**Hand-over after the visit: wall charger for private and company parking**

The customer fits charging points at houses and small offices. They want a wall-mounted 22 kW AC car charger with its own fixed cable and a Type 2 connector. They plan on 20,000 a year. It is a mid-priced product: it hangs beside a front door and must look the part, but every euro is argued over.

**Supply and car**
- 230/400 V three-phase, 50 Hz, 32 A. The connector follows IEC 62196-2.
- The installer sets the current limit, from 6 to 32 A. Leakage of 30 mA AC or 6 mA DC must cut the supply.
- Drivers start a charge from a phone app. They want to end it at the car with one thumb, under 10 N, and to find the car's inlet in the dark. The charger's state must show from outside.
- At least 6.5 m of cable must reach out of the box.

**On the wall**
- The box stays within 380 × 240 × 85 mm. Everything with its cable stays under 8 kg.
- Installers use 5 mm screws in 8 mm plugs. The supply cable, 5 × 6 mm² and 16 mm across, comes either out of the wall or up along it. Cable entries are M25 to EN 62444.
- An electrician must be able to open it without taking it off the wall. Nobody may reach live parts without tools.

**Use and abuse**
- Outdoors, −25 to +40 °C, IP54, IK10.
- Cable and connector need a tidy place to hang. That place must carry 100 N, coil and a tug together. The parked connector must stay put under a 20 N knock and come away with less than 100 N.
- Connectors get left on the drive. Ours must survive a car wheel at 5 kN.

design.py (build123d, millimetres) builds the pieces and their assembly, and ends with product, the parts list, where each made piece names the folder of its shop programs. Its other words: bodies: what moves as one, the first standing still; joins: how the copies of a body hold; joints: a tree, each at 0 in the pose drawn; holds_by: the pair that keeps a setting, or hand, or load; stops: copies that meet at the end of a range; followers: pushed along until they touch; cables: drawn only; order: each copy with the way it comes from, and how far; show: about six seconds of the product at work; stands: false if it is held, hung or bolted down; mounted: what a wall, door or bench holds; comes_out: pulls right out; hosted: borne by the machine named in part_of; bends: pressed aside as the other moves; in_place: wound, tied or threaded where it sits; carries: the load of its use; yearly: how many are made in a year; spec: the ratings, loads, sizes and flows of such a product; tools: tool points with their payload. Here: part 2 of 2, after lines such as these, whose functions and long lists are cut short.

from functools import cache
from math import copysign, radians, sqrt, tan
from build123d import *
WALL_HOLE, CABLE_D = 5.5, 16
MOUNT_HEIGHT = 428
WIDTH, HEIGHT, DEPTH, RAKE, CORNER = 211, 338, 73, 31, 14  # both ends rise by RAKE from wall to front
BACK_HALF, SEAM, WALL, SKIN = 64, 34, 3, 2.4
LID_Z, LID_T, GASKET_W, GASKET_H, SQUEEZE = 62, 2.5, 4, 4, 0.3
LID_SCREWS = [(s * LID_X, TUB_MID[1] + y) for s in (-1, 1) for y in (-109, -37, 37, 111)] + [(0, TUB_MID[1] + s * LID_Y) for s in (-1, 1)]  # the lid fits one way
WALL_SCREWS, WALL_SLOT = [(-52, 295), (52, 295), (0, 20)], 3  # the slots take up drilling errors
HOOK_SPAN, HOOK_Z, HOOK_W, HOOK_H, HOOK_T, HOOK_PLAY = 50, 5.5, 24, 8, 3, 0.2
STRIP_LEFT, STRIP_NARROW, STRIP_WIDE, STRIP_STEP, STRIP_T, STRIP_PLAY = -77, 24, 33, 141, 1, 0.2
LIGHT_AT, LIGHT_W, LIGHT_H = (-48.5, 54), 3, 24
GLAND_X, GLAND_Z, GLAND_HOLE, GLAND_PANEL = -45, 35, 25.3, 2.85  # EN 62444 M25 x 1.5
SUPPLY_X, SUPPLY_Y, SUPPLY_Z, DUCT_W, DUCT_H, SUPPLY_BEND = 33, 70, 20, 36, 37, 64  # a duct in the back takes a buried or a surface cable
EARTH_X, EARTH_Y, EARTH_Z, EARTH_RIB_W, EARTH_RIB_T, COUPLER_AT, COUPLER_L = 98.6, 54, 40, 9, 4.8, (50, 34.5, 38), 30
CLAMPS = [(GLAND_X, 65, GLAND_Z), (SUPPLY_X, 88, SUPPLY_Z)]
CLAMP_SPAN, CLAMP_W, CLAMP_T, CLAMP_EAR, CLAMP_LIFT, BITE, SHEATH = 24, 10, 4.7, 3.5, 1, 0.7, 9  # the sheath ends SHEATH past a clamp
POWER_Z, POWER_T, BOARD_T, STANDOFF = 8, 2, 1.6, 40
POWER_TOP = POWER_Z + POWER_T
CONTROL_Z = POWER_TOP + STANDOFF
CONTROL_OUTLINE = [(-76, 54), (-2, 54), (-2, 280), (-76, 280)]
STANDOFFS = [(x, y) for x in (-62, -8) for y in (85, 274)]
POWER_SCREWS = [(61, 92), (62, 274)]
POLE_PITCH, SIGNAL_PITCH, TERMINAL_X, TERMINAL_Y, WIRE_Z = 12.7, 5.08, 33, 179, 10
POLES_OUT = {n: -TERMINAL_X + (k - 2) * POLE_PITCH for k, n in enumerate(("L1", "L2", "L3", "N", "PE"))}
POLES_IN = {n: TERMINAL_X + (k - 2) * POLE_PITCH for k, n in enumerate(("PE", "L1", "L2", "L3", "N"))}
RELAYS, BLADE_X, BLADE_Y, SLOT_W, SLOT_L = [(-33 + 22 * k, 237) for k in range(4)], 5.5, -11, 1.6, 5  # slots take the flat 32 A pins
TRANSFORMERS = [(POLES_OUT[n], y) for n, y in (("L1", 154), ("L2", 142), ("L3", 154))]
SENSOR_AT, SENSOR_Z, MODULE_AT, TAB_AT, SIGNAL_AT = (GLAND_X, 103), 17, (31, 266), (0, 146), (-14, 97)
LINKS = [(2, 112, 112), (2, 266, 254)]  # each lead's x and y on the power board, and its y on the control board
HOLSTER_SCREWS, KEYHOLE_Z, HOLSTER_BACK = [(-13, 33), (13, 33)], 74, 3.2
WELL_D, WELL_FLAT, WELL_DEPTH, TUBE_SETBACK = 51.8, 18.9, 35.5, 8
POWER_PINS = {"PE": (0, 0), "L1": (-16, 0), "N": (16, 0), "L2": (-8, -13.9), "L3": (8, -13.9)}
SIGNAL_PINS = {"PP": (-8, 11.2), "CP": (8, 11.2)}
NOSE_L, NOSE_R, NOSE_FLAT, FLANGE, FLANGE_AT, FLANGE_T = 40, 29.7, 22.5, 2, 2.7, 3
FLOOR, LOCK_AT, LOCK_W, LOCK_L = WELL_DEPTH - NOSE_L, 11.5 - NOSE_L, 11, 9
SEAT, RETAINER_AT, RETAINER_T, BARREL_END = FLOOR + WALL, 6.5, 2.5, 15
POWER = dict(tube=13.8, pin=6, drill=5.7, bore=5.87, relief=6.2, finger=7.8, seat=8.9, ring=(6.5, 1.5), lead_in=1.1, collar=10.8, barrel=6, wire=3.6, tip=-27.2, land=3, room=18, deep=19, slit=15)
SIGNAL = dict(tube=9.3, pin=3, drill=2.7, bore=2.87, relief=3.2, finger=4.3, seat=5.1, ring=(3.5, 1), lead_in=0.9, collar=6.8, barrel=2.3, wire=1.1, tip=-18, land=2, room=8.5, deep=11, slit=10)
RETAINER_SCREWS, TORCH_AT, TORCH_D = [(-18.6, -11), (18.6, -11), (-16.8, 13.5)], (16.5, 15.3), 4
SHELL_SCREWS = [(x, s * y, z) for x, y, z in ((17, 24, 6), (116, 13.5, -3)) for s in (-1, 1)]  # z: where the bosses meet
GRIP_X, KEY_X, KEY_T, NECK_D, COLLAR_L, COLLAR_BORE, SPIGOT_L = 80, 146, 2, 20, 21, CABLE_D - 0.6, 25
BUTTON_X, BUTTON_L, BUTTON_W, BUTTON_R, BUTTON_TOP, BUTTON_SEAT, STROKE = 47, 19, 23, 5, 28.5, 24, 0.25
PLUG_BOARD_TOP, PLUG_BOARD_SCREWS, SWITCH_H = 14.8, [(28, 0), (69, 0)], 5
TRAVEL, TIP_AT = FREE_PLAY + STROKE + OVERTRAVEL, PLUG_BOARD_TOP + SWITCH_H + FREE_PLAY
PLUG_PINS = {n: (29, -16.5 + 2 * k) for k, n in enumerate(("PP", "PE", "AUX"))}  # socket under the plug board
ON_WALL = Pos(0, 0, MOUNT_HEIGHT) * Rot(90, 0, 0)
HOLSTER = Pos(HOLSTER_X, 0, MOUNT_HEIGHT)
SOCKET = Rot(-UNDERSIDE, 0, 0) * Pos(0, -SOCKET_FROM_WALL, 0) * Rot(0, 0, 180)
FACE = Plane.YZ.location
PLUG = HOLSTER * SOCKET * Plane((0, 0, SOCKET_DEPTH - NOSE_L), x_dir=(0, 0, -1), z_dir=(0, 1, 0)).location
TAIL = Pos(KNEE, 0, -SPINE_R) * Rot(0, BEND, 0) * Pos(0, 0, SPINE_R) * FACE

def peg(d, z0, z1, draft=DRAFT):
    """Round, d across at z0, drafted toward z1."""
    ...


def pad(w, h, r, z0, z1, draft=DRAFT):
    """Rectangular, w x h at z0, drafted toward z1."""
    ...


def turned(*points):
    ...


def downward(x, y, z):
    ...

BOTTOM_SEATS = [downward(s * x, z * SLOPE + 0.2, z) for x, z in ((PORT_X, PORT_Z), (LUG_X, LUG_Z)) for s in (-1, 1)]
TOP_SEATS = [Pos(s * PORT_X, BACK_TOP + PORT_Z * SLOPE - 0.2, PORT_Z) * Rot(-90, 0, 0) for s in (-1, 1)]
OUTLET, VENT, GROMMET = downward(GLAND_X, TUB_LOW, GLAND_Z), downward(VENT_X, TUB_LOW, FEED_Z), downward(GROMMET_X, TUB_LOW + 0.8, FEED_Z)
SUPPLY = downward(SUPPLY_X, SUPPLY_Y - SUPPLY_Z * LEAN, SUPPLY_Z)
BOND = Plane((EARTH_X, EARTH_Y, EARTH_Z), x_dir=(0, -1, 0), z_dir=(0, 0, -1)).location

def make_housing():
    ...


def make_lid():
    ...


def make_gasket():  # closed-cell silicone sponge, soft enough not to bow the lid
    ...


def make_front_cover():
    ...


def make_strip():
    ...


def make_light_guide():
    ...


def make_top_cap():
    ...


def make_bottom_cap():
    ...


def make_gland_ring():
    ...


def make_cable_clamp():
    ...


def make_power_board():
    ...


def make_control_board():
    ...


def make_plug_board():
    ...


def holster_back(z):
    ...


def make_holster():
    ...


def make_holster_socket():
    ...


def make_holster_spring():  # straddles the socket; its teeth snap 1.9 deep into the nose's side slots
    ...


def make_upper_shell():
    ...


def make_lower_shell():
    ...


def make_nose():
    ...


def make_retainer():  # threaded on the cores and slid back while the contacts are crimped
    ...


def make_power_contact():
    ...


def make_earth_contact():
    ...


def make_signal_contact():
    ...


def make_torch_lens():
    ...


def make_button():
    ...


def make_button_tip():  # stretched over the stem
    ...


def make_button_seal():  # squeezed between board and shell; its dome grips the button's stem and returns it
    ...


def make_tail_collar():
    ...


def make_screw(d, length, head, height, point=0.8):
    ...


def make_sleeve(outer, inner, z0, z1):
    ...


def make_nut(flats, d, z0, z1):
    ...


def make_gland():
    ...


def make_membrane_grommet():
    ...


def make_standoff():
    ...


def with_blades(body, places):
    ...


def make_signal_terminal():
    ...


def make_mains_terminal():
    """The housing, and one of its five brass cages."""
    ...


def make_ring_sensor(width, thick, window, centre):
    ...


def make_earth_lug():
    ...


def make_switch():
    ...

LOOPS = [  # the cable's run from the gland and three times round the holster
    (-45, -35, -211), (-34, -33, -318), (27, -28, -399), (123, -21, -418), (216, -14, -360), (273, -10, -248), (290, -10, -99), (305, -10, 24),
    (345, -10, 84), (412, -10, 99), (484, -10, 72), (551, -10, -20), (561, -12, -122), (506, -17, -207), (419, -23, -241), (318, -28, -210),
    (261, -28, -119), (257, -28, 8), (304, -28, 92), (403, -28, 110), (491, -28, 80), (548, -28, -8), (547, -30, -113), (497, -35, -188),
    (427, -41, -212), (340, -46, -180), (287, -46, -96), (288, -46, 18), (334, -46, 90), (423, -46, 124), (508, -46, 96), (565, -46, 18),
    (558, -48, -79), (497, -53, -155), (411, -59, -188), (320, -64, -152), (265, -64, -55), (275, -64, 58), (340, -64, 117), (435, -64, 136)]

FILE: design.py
LAST_LOOP = [(528, -65, 99), (597, -72, 12), (637, -82, -113), (618, -95, -237), (534, -108, -301), (443, -117, -264)]
SHEATH_END, SUPPLY_END = (y + SHEATH for _, y, _ in CLAMPS)
COLOURS = {"L1": "brown", "L2": "black", "L3": "grey", "N": "blue", "PE": "green", "CP": "white", "PP": "red", "AUX": "orange"}
LAY = {"L1": (-1, -1), "L2": (-1, 1), "L3": (1, -1), "N": (1, 1), "PE": (2, 0), "CP": (0, 2), "AUX": (0, -2)}


def make_cable():
    start, outlet = (GLAND_X, -GLAND_Z, SHEATH_END), (GLAND_X, -GLAND_Z, -100)
    with BuildPart() as p:
        with BuildLine():
            Line(start, outlet)
            run = Edge.make_spline([Vector(at) for at in (outlet, *LOOPS)], [(0, 0, -1), (1, 0, 0)], scale=False)
            add([run.trim(k / 16, (k + 1) / 16) for k in range(16)])
        with BuildSketch(Plane(start)):
            Circle(CABLE_D / 2)
        sweep()
    return p.part


def make_mains_cable():
    """The installer's cable, as it bends out of a chase in the wall."""
    start, knee = (SUPPLY_END, SUPPLY_Z), (SUPPLY_Y - 4, SUPPLY_Z)
    with BuildPart() as p:
        with BuildLine(Plane.YZ):
            Line(start, knee)
            JernArc(knee, (-1, 0), SUPPLY_BEND, 60)
        with BuildSketch(Plane((0, *start), z_dir=(0, 1, 0))):
            Circle(CABLE_D / 2)
        sweep()
        split(bisect_by=Plane.XY)
    return p.part


def via(place, point, way, body="box"):
    return [body, list((place * Pos(*point)).position), list((place * Pos(*way)).position - place.position)]


def lead(d, colour, *through):
    return {"d": d, "finish": f"{colour} rubber", "through": list(through)}


def wiring():
    up, out, aft, back = (0, 1, 0), (0, 0, 1), (1, 0, 0), (-1, 0, 0)
    wire_z, home = POWER_TOP + WIRE_Z, TERMINAL_Y + 4
    pins = {n: via(PLUG, (x - 4, y, PLUG_BOARD_TOP - BOARD_T - 2.5), aft, "plug") for n, (x, y) in PLUG_PINS.items()}
    run = [Vector(x, y, z + MOUNT_HEIGHT) for x, y, z in (LOOPS[-1], *LAST_LOOP)] + [(PLUG * TAIL).position]
    cables = [lead(CABLE_D, "black", ["box", list(run[0]), list(aft)],
                   *[["box", list(b), list(((c - b).normalized() + (b - a).normalized()).normalized())] for a, b, c in zip(run, run[1:], run[2:])],
                   *[via(PLUG * TAIL, (0, 0, z), (0, 0, -1), "plug") for z in (COLLAR_L + 10, -SPIGOT_L)], *[via(PLUG, (x, 0, 0), back, "plug") for x in (GRIP_X, GRIP_X - SHEATH)])]
    for name, (u, v) in LAY.items():
        u, v, colour = 2.3 * u, 2.3 * v, COLOURS[name]
        start, end = via(ON_WALL, (GLAND_X + u, SHEATH_END, GLAND_Z + v), up), via(PLUG, (GRIP_X - SHEATH, u, v), back, "plug")
        if name in POLES_OUT:
            x, z = (SENSOR_AT[0] + 15, GLAND_Z + 6) if name == "PE" else (SENSOR_AT[0] + u, POWER_TOP + SENSOR_Z + v)  # earth passes outside the leakage sensor
            straight = TRANSFORMERS[name == "L2"][1] - 5
            cables += [lead(4.5, colour, start, *[via(ON_WALL, (x, SENSOR_AT[1] + y, z), up) for y in (-5, 5)], *[via(ON_WALL, (POLES_OUT[name], y, wire_z), up) for y in (straight, home)]),
                       lead(4.5, colour, via(ON_WALL, (SUPPLY_X + (POLES_IN[name] - SUPPLY_X) / 5, SUPPLY_END, SUPPLY_Z + v), up),
                            *[via(ON_WALL, (POLES_IN[name], y, wire_z), up) for y in (TERMINAL_Y - 13, home)]),
                       lead(4.5, colour, end, via(PLUG, (BARREL_END - 2, *POWER_PINS[name]), back, "plug"))]
        else:
            x = SIGNAL_AT[0] + copysign(SIGNAL_PITCH / 2, v)
            last = via(PLUG, (BARREL_END - 2, *SIGNAL_PINS[name]), back, "plug") if name == "CP" else pins[name]
            cables += [lead(1.8, colour, start, *[via(ON_WALL, (x, SIGNAL_AT[1] + y, POWER_TOP + 4), up) for y in (-6, 0)]), lead(1.8, colour, end, last)]
    for name, at in (("PP", SIGNAL_PINS["PP"]), ("PE", (0, 1))):
        cables.append(lead(1.4, COLOURS[name], via(PLUG, (BARREL_END - 2, *at), aft, "plug"), pins[name]))
    for *at, y in LINKS:
        cables.append(lead(4, "grey", via(ON_WALL, (*at, POWER_TOP + 1), out), via(ON_WALL, (CONTROL_OUTLINE[1][0] - 4, y, CONTROL_Z + 4), back)))
    coupler = ON_WALL * Pos(COUPLER_AT) * FACE  # the slack loops let it be pulled out below the cover and parted in sight
    return cables + [lead(3.4, "green", via(ON_WALL, (*TAB_AT, POWER_TOP + 9), out), *[via(ON_WALL * GROMMET, (0, 0, z), out) for z in (-35, 2)],
                          via(ON_WALL, (24, 35, 58), aft), via(ON_WALL, (36, 35, 48), (0, 0, -1)), via(coupler, (0, 0, 0), out)),
                     lead(3.4, "green", via(coupler, (0, 0, COUPLER_L), out), via(ON_WALL, (89, 37, 47), out), via(ON_WALL, (78, 37, 56), back), via(ON_WALL, (58, 35, 51), (0, 0, -1)),
                          via(ON_WALL, (72, 31, 45), aft), via(ON_WALL, (90, 29, 37), aft), via(ON_WALL * BOND, (12, 0, 2.9), back))]


if __name__ == "__main__":
    tapping, short_tapping, wall_screw = make_screw(2.9, 13, 5.5, 2.4), make_screw(2.9, 9.5, 5.5, 2.4), make_screw(4.8, 45, 9.1, 4)
    lid_screw, board_screw = make_screw(3, 8, 5.6, 2.4, 0.12), make_screw(3, 6, 5.6, 2.4, 0.12)
    lid_insert, board_insert, standoff, clamp = make_sleeve(4, 3, -6, 0), make_sleeve(4, 3, -4, 0), make_standoff(), make_cable_clamp()
    terminal, cage = make_mains_terminal()
    relay, transformer = with_blades(pad(20, 30, 1, 0, 28, 0), [(-BLADE_X, BLADE_Y), (BLADE_X, BLADE_Y)]), make_ring_sensor(18, 10, 6, WIRE_Z)
    power_contact, signal_contact = make_power_contact(), make_signal_contact()
    power_ring, signal_ring = (Torus(sum(c["ring"]) / 2, c["ring"][1] / 2) for c in (POWER, SIGNAL))
    on_power, nose, switch = ON_WALL * Pos(0, 0, POWER_TOP), PLUG * FACE, PLUG * Pos(BUTTON_X, 0, PLUG_BOARD_TOP)
    assembly = Compound(children=[
        ON_WALL * make_housing(),  # Housing-1
        ON_WALL * Pos(0, 0, LID_Z) * make_lid(),  # Lid-1
        ON_WALL * Pos(0, 0, LID_Z) * make_gasket(),  # Gasket-1
        ON_WALL * make_front_cover(),  # Front cover-1
        ON_WALL * Pos(0, 0, DEPTH - STRIP_T) * make_strip(),  # Front strip-1
        ON_WALL * Pos(*LIGHT_AT, DEPTH - SKIN) * make_light_guide(),  # Light guide-1
        ON_WALL * make_top_cap(),  # Top cap-1
        ON_WALL * make_bottom_cap(),  # Bottom cap-1
        ON_WALL * OUTLET * make_gland_ring(),  # Gland ring-1
        *[place * clamp for place in (*[ON_WALL * Pos(at) for at in CLAMPS], PLUG * Pos(GRIP_X, 0) * Rot(0, 0, 90))],  # Cable clamp
        ON_WALL * Pos(0, 0, POWER_Z) * make_power_board(),  # Power board-1
        ON_WALL * Pos(0, 0, CONTROL_Z) * make_control_board(),  # Control board-1
        *[on_power * Pos(x, TERMINAL_Y) * terminal for x in (TERMINAL_X, -TERMINAL_X)],  # Mains terminal
        *[on_power * Pos(x, TERMINAL_Y) * cage for x in (*POLES_IN.values(), *POLES_OUT.values())],  # Terminal cage
        on_power * Pos(SIGNAL_AT) * make_signal_terminal(),  # Signal terminal-1
        *[on_power * Pos(at) * relay for at in RELAYS],  # Relay
        *[on_power * Pos(at) * transformer for at in TRANSFORMERS],  # Current transformer
        on_power * Pos(SENSOR_AT) * make_ring_sensor(32, 11, 13.5, SENSOR_Z),  # Leakage sensor-1
        on_power * Pos(MODULE_AT) * pad(45.7, 25.4, 1, 0, 21.5, 0),  # Supply module-1
        on_power * Pos(TAB_AT) * pad(0.8, 6.3, 0, 0, 10, 0),  # Earth tab-1
        ON_WALL * OUTLET * make_gland(),  # Cable gland-1
        ON_WALL * OUTLET * make_sleeve(21.6, CABLE_D - 1.4, 7.2, 27),  # Gland seal-1
        ON_WALL * OUTLET * make_sleeve(30, 25.2, 0, 1.25),  # Gland washer-1
        ON_WALL * OUTLET * make_nut(32, 25, -GLAND_PANEL, -GLAND_PANEL - 6),  # Gland locknut-1
        ON_WALL * SUPPLY * make_membrane_grommet(),  # Supply grommet-1
        ON_WALL * Pos(SUPPLY_X, 0) * make_mains_cable(),  # Mains cable-1
        ON_WALL * VENT * peg(12, 0, 0.3, 0),  # Vent membrane-1
        ON_WALL * GROMMET * turned((2.5, -3.3), (6, -3.3), (6, -1.5), (4, -1.5), (4, 0), (6, 0), (6, 1.8), (1.4, 1.8), (1.4, 1), (2.5, 1)),  # Grommet-1
        ON_WALL * BOND * make_sleeve(8, 4.3, 0, 0.8),  # Toothed washer-1
        ON_WALL * BOND * Pos(0, 0, 0.8) * make_earth_lug(),  # Earth lug-1
        ON_WALL * BOND * Pos(0, 0, 2.4) * make_screw(4, 8, 8, 3.1, 0.12),  # Earth screw-1
        ON_WALL * Pos(COUPLER_AT) * FACE * peg(9, 0, COUPLER_L, 0),  # Earth coupler-1
        *[ON_WALL * Pos(*at, LID_Z) * lid_insert for at in LID_SCREWS],  # Lid insert
        *[ON_WALL * Pos(*at, LID_Z + LID_T) * lid_screw for at in LID_SCREWS],  # Lid screw
        *[ON_WALL * Pos(*at, POWER_Z) * board_insert for at in STANDOFFS + POWER_SCREWS],  # Board insert
        *[on_power * Pos(at) * standoff for at in STANDOFFS],  # Standoff
        *[on_power * Pos(at) * board_screw for at in POWER_SCREWS],  # Board screw
        *[ON_WALL * Pos(*at, CONTROL_Z + BOARD_T) * board_screw for at in STANDOFFS],  # Board screw
        *[ON_WALL * Pos(at) * Pos(s * CLAMP_SPAN / 2, 0, CLAMP_LIFT + CLAMP_EAR) * tapping for at in CLAMPS for s in (-1, 1)],  # Screw
        *[ON_WALL * seat * tapping for seat in TOP_SEATS + BOTTOM_SEATS],  # Screw
        *[ON_WALL * Pos(*at, WALL) * wall_screw for at in WALL_SCREWS],  # Wall screw
        HOLSTER * make_holster(),  # Holster-1
        HOLSTER * SOCKET * make_holster_socket(),  # Holster socket-1
        HOLSTER * SOCKET * make_holster_spring(),  # Holster spring-1
        *[HOLSTER * downward(x, holster_back(z + 3), z) * wall_screw for x, z in HOLSTER_SCREWS + [(0, KEYHOLE_Z)]],  # Wall screw
        Pos(0, 0, MOUNT_HEIGHT) * make_cable(),  # Charging cable-1
        PLUG * make_upper_shell(),  # Upper shell-1
        PLUG * make_lower_shell(),  # Lower shell-1
        PLUG * TAIL * make_tail_collar(),  # Tail collar-1
        nose * make_nose(),  # Nose-1
        nose * make_retainer(),  # Retainer-1
        nose * Pos(TORCH_AT) * make_torch_lens(),  # Torch lens-1
        nose * Pos(POWER_PINS["PE"]) * make_earth_contact(),  # Earth contact-1
        *[nose * Pos(at) * power_contact for name, at in POWER_PINS.items() if name != "PE"],  # Power contact
        *[nose * Pos(at) * signal_contact for at in SIGNAL_PINS.values()],  # Signal contact
        *[nose * Pos(*at, SEAT - 2) * power_ring for at in POWER_PINS.values()],  # Power O-ring
        *[nose * Pos(*at, SEAT - 1.75) * signal_ring for at in SIGNAL_PINS.values()],  # Signal O-ring
        PLUG * Pos(0, 0, PLUG_BOARD_TOP - BOARD_T) * make_plug_board(),  # Plug board-1
        PLUG * Pos(BUTTON_X, 0) * make_button(),  # Button-1
        PLUG * Pos(BUTTON_X, 0, TIP_AT) * make_button_tip(),  # Button tip-1
        switch * make_button_seal(),  # Button seal-1
        switch * make_switch(),  # Tactile switch-1
        switch * peg(3.5, 2.7, SWITCH_H, 0),  # Switch plunger-1
        *[nose * Pos(*at, RETAINER_AT + RETAINER_T) * short_tapping for at in RETAINER_SCREWS],  # Short screw
        *[PLUG * Pos(*at, PLUG_BOARD_TOP - BOARD_T) * Rot(180, 0, 0) * short_tapping for at in PLUG_BOARD_SCREWS],  # Short screw
        *[PLUG * Pos(GRIP_X, s * CLAMP_SPAN / 2, CLAMP_LIFT + CLAMP_EAR) * tapping for s in (-1, 1)],  # Screw
        *[PLUG * Pos(x, y, z - WALL) * Rot(180, 0, 0) * tapping for x, y, z in SHELL_SCREWS],  # Screw
    ])


def copies(name, last, first=1):
    return [f"{name}-{k}" for k in range(first, last + 1)]


def put(names, way, travel=90):
    return {"put": [names] if isinstance(names, str) else names, "from": list(way), "travel": travel}


def made(folder, material, finish, **more):
    return {"folder": folder, "material": material, "finish": finish, **more}


def bought(name, material, finish, grams, *threads):
    listed = [{"male": male, "d": d, "pitch": pitch, "from": [0, 0, z0], "to": [0, 0, z1]} for male, d, pitch, z0, z1 in threads]
    return {"bought": name, "material": material, "finish": finish, "grams": grams, "threads": listed}


FRONT, UP = Vector(0, -1, 0), Vector(0, 0, 1)
AFT, TOP = Plane(PLUG).x_dir, Plane(PLUG).z_dir
GLAND, SWITCH = "black UV-stable nylon cable gland M25 x 1.5 for 16 mm cable, IP68", "tactile switch 6 x 6 x 5, surface mount, 5 N"
TERMINAL = "terminal block, 5 poles, pcb 12.7 mm, 10 mm2, 1000 V, 57 A"
SOLDERED = [*copies("Terminal cage", 10), "Signal terminal-1", *copies("Relay", 4), *copies("Current transformer", 3), "Leakage sensor-1", "Supply module-1", "Earth tab-1"]
SOCKETS, RINGS = ["Earth contact-1"] + copies("Power contact", 4) + copies("Signal contact", 2), copies("Power O-ring", 5) + copies("Signal O-ring", 2)
INSERTS = copies("Lid insert", len(LID_SCREWS)) + copies("Board insert", 6)
BUTTON_AT = list((PLUG * Pos(BUTTON_X, 0, BUTTON_SEAT)).position)

product = {
    "name": "Wall-mounted 22 kW EV charger with tethered Type 2 connector",
    "yearly": 20000,
    "pieces": {
        "Housing": made("housing", "PC V0", "#1c1c1e plastic"),
        "Lid": made("lid", "PC V0", "clear"),
        "Gasket": made("gasket", "foam", "grey rubber"),  # silicone sponge
        "Front cover": made("front_cover", "aluminium 6063-T6", "anodised aluminium"),
        "Front strip": made("front_strip", "PC", "#3a3a3a plastic"),
        "Light guide": made("light_guide", "PC", "#a6e22e plastic"),
        "Top cap": made("top_cap", "PC V0", "#1c1c1e plastic"),
        "Bottom cap": made("bottom_cap", "PC V0", "#1c1c1e plastic"),
        "Gland ring": made("gland_ring", "TPE", "#3f7d1c plastic"),
        "Cable clamp": made("cable_clamp", "PA6-GF30 V0", "black plastic"),
        "Power board": made("power_board", "FR4", "green"),
        "Control board": made("control_board", "FR4", "green"),
        "Plug board": made("plug_board", "FR4", "green"),
        "Holster": made("holster", "ASA", "#222224 plastic"),
        "Holster socket": made("holster_socket", "ASA", "#222224 plastic"),
        "Holster spring": made("holster_spring", "stainless spring steel 301", "stainless steel", flexible=True),
        "Upper shell": made("upper_shell", "PA6-GF30 V0", "#4a4a4c plastic"),
        "Lower shell": made("lower_shell", "PA6-GF30 V0", "#4a4a4c plastic"),
        "Tail collar": made("tail_collar", "TPE", "#a4f000 plastic"),
        "Nose": made("nose", "PA6-GF30 V0", "black plastic"),
        "Retainer": made("retainer", "PA6-GF30 V0", "black plastic"),
        "Torch lens": made("torch_lens", "PC", "clear"),
        "Power contact": made("power_contact", "phosphor bronze", "silver"),
        "Earth contact": made("earth_contact", "phosphor bronze", "silver"),
        "Signal contact": made("signal_contact", "phosphor bronze", "silver"),
        "Button": made("button", "PC", "#333335 plastic"),
        "Button tip": made("button_tip", "silicone", "black rubber"),
        "Button seal": made("button_seal", "silicone", "black rubber"),
        "Charging cable": bought("EV charging cable 5 x 6 + 2 x 0.5 mm2, 450/750 V, 32 A, 7.5 m, EN 50620", "TPU", "black rubber", 3400),
        "Mains cable": bought("mains supply cable H07BQ-F 5 x 6 mm2, 450/750 V, 90 C, as far as the wall", "TPU", "grey rubber", 40),  # the installer's, not sold with the charger
        "Mains terminal": bought(TERMINAL, "pa6", "green plastic", 20),
        "Terminal cage": bought(TERMINAL, "brass, tinned", "tin", 10),
        "Signal terminal": bought("terminal block, 2 poles, pcb 5.08 mm, 2.5 mm2, 300 V, 10 A", "pa6", "green plastic", 2),
        "Relay": bought("pcb power relay, 1 NO, 50 A 480 V AC, 3 mm gap, with NC mirror contact, coil 12 V 1.2 W", "pbt", "black plastic", 35),
        "Current transformer": bought("pcb current transformer 40 A, 2000:1, window 6", "pbt", "blue plastic", 9),
        "Leakage sensor": bought("pcb residual current sensor 30 mA AC 6 mA DC with test winding, 12 V, open collector, window 13.5", "pbt", "black plastic", 25),
        "Supply module": bought("potted pcb power supply 230 V to 12 V, 0.85 A, 10 W", "pbt", "black plastic", 40),
        "Earth tab": bought("pcb earth terminal tab 6.3 x 0.8", "brass", "tin", 0.5),
        "Cable gland": bought(GLAND, "pa6", "black plastic", 16, (True, 25, 1.5, 1, -9)),
        "Gland seal": bought(GLAND, "rubber", "black", 3),
        "Gland washer": bought(GLAND, "rubber", "black", 0.3),
        "Gland locknut": bought(GLAND, "pa6", "black plastic", 2.8, (False, 25, 1.5, -GLAND_PANEL, -GLAND_PANEL - 6)),
        "Supply grommet": bought("push-through membrane grommet M25 for 9 to 17 mm cable, IP67", "rubber EPDM", "black", 4),
        "Vent membrane": bought("self-adhesive ePTFE pressure vent on a PET carrier ring, 12 mm, IP67", "PET", "white plastic", 0.1),
        "Grommet": bought("blind grommet 8 x 5 for a 1.5 mm panel, its skin pierced for the lead", "rubber EPDM", "black", 0.5),
        "Earth coupler": bought("sealed in-line plug and socket, 1 pole, latching, 2.5 mm2, IP67", "pa6", "black plastic", 5),
        "Earth lug": bought("bare ring terminal 2.5 mm2, M4", "copper, tinned", "tin", 1.2),
        "Toothed washer": bought("toothed lock washer DIN 6798 A4.3, stainless", "stainless steel 304", "stainless steel", 0.1),
        "Tactile switch": bought(SWITCH, "pa6", "black plastic", 0.25),
        "Switch plunger": bought(SWITCH, "pom", "grey plastic", 0.03),
        "Standoff": bought("male-female hexagon standoff M3 x 40 + 6, 5.5 across flats, brass", "brass", "brass", 9, (True, 3, 0.5, -0.75, -6), (False, 3, 0.5, STANDOFF, STANDOFF - 6)),
        "Earth screw": {"bought": "ISO7045 M4x8", "finish": "stainless steel"},  # done up at the works on bare metal and sealed with lacquer
        "Lid insert": {"bought": "INSERT M3x6"},
        "Board insert": {"bought": "INSERT M3x4"},
        "Lid screw": {"bought": "ISO7045 M3x8", "finish": "stainless steel"},
        "Board screw": {"bought": "ISO7045 M3x6", "finish": "stainless steel"},
        "Screw": {"bought": "TAPPING 2.9x13", "finish": "stainless steel"},
        "Short screw": {"bought": "TAPPING 2.9x9.5", "finish": "stainless steel"},
        "Wall screw": {"bought": "TAPPING 4.8x45", "finish": "stainless steel", "hosted": True},  # into plugs in the wall
        "Power O-ring": {"bought": "ORING 6.5x1.5", "material": "rubber EPDM"},
        "Signal O-ring": {"bought": "ORING 3.5x1", "material": "rubber EPDM"},
    },
    "bodies": {
        "box": [],
        "plug": ["Upper shell-1", "Lower shell-1", "Tail collar-1", "Nose-1", "Retainer-1", "Torch lens-1", *SOCKETS, *RINGS, "Plug board-1", "Button seal-1",
                 "Tactile switch-1", "Cable clamp-3", *copies("Short screw", 5), *copies("Screw", 16, 11)],
        "button": ["Button-1", "Button tip-1"],
        "plunger": ["Switch plunger-1"],
    },
    "joins": [
        *[[c, "Housing-1", "press"] for c in INSERTS],  # knurled and set with heat
        *[[c, "Power board-1", "solder"] for c in SOLDERED],
        ["Front strip-1", "Front cover-1", "glue"], ["Light guide-1", "Front cover-1", "glue"],
        ["Vent membrane-1", "Housing-1", "glue"], ["Holster socket-1", "Holster-1", "weld"],
        ["Tactile switch-1", "Plug board-1", "solder"], ["Torch lens-1", "Nose-1", "glue"],
        ["Gland ring-1", "Cable gland-1", "press"], ["Button tip-1", "Button-1", "press"],  # rubber, stretched on
        ["Cable clamp-1", "Charging cable-1", "clamp"], ["Gland seal-1", "Charging cable-1", "clamp"], ["Cable clamp-2", "Mains cable-1", "clamp"],
        # one bead of silicone adhesive round the flange, along the lap and across the collar's key, and a ring on each screw boss, seal the handle, which is not rewirable
        ["Upper shell-1", "Lower shell-1", "glue"], ["Nose-1", "Upper shell-1", "glue"], ["Nose-1", "Lower shell-1", "glue"],
    ],
    "joints": [
        # once out, the connector goes wherever the cable reaches
        {"name": "connector", "type": "slide", "on": "box", "moves": "plug", "at": list((PLUG * Pos(LOCK_AT, 0)).position), "axis": list(AFT), "range": [0, 120],
         "comes_out": True, "holds_by": ["Holster spring-1", "Nose-1"]},
        {"name": "button", "type": "slide", "on": "plug", "moves": "button", "at": BUTTON_AT, "axis": list(-TOP), "range": [0, TRAVEL]},
        {"name": "plunger", "type": "slide", "on": "plug", "moves": "plunger", "at": BUTTON_AT, "axis": list(-TOP), "range": [0, STROKE]},
    ],
    "followers": [{"joint": "plunger", "between": ["Switch plunger-1", "Button tip-1"], "toward": -1}],
    "stops": [{"joint": "connector", "at": 0, "between": ["Nose-1", "Holster socket-1"]},
              {"joint": "button", "at": 0, "between": ["Button-1", "Upper shell-1"]}, {"joint": "button", "at": TRAVEL, "between": ["Button-1", "Button seal-1"]}],
    "bends": [["Holster spring-1", "Nose-1"], ["Button seal-1", "Button-1"]],  # the top of the dome is a diaphragm that travels with the stem
    "cables": wiring(),
    "order": [
        {"put": ["Housing-1"]}, put(INSERTS, FRONT), put(["Vent membrane-1", "Grommet-1", "Supply grommet-1"], -UP),
        put(["Cable gland-1", "Gland seal-1", "Gland washer-1"], -UP, 60), put("Gland ring-1", -UP, 30),
        {"put": ["Gland locknut-1"], "path": [[0, 0, 8], [0, -60, 0]]},
        {"group": "socket", "steps": [{"put": ["Holster socket-1"]}, put("Holster spring-1", -AFT, 30)]},
        {"group": "holster", "steps": [{"put": ["Holster-1"]}, put("@socket", AFT)]},
        put("Wall screw-6", FRONT), {"put": ["@holster"], "path": [[0, 0, 10], [0, -60, 0]]}, put(copies("Wall screw", 5, 4), FRONT, 150),
        {"group": "power", "steps": [{"put": ["Power board-1"]}, put(SOLDERED + copies("Mains terminal", 2), FRONT, 20)]}, put("@power", FRONT),
        put(copies("Standoff", 4) + copies("Board screw", 2), FRONT), {"put": ["Charging cable-1"], "in_place": "threaded"},
        put("Cable clamp-1", FRONT), put(copies("Screw", 2), FRONT),
        put("Control board-1", FRONT), put(copies("Board screw", 6, 3), FRONT),
        {"put": ["Mains cable-1"], "in_place": "threaded"}, put(copies("Wall screw", 3), FRONT, 120), put("Cable clamp-2", FRONT), put(copies("Screw", 4, 3), FRONT),
        {"group": "lid", "steps": [{"put": ["Lid-1"]}, put("Gasket-1", -FRONT, 20)]}, put("@lid", FRONT), put(copies("Lid screw", len(LID_SCREWS)), FRONT, 20),
        {"group": "cover", "steps": [
            {"put": ["Front cover-1"]}, *[put(f"{n}-1", -FRONT, 30) for n in ("Toothed washer", "Earth lug", "Earth screw")],
            put("Front strip-1", FRONT, 20), put("Light guide-1", -FRONT, 50), put("Top cap-1", UP, 40), put(copies("Screw", 6, 5), UP, 40)]},
        {"put": ["@cover"], "path": [[0, 0, HOOK_H + 2], [0, -90, 0]]},
        put("Earth coupler-1", -UP, 50), {"put": ["Bottom cap-1"], "path": [[0, 0, -50], [0, -90, 0]]}, put(copies("Screw", 10, 7), -UP, 50),
        {"group": "sockets", "steps": [{"put": SOCKETS}, put(RINGS, -AFT, 40)]},
        {"group": "nose", "steps": [{"put": ["Nose-1"]}, put("@sockets", AFT), put("Torch lens-1", AFT), put("Retainer-1", AFT), put(copies("Short screw", 3), AFT)]},
        {"group": "switch board", "steps": [{"put": ["Plug board-1"]}, put(["Tactile switch-1", "Switch plunger-1"], TOP, 20)]},
        {"group": "upper", "steps": [{"put": ["Upper shell-1"]}, put("Button-1", -TOP), put("Button seal-1", -TOP), put("Button tip-1", -TOP),
                                     put("@switch board", -TOP), put(copies("Short screw", 5, 4), -TOP)]},
        {"group": "connector", "steps": [{"put": ["Lower shell-1"]}, put("@nose", TOP), put("Tail collar-1", TOP), put("Cable clamp-3", TOP),
                                         put(copies("Screw", 12, 11), TOP), put("@upper", TOP), put(copies("Screw", 16, 13), -TOP)]},
        put("@connector", AFT),
    ],
    "show": [
        {"move": {"connector": 120}, "seconds": 2}, {"light": True, "seconds": 1.2},
        {"move": {"button": TRAVEL}, "seconds": 0.4}, {"move": {"button": 0}, "light": False, "seconds": 0.4},
        {"move": {"connector": 0}, "seconds": 2},
    ],
    "carries": [{"on": ["Holster-1"], "newtons": 100}],
    "stands": False,
    "mounted": ["Housing-1", "Holster-1", *copies("Wall screw", 6)],
    "spec": {  # watts lost: lanes 3.2, relay contacts 3.1, coils 1.2, terminals 1.8, cores 2.7, electronics and their supply 3
        "volts": 400, "amps": 32, "hz": 50, "ka": 6, "watts": 22000, "watts_lost": 15, "cooling": "AN", "ip": "IP54", "use": "outdoor", "celsius": [-25, 40],
        "mates": [["Nose-1", "type 2 female", list((PLUG * Pos(TUBE_SETBACK - NOSE_L, 0)).position), list(-AFT)],
                  ["Housing-1", "gland hole M25", list((ON_WALL * OUTLET).position), list(-UP)],
                  ["Housing-1", "gland hole M25", list((ON_WALL * SUPPLY).position), list(-UP)]],
        "swap": {"pull": list(AFT), "grip": "Upper shell-1", "live": False, "tools": False},
    },
}
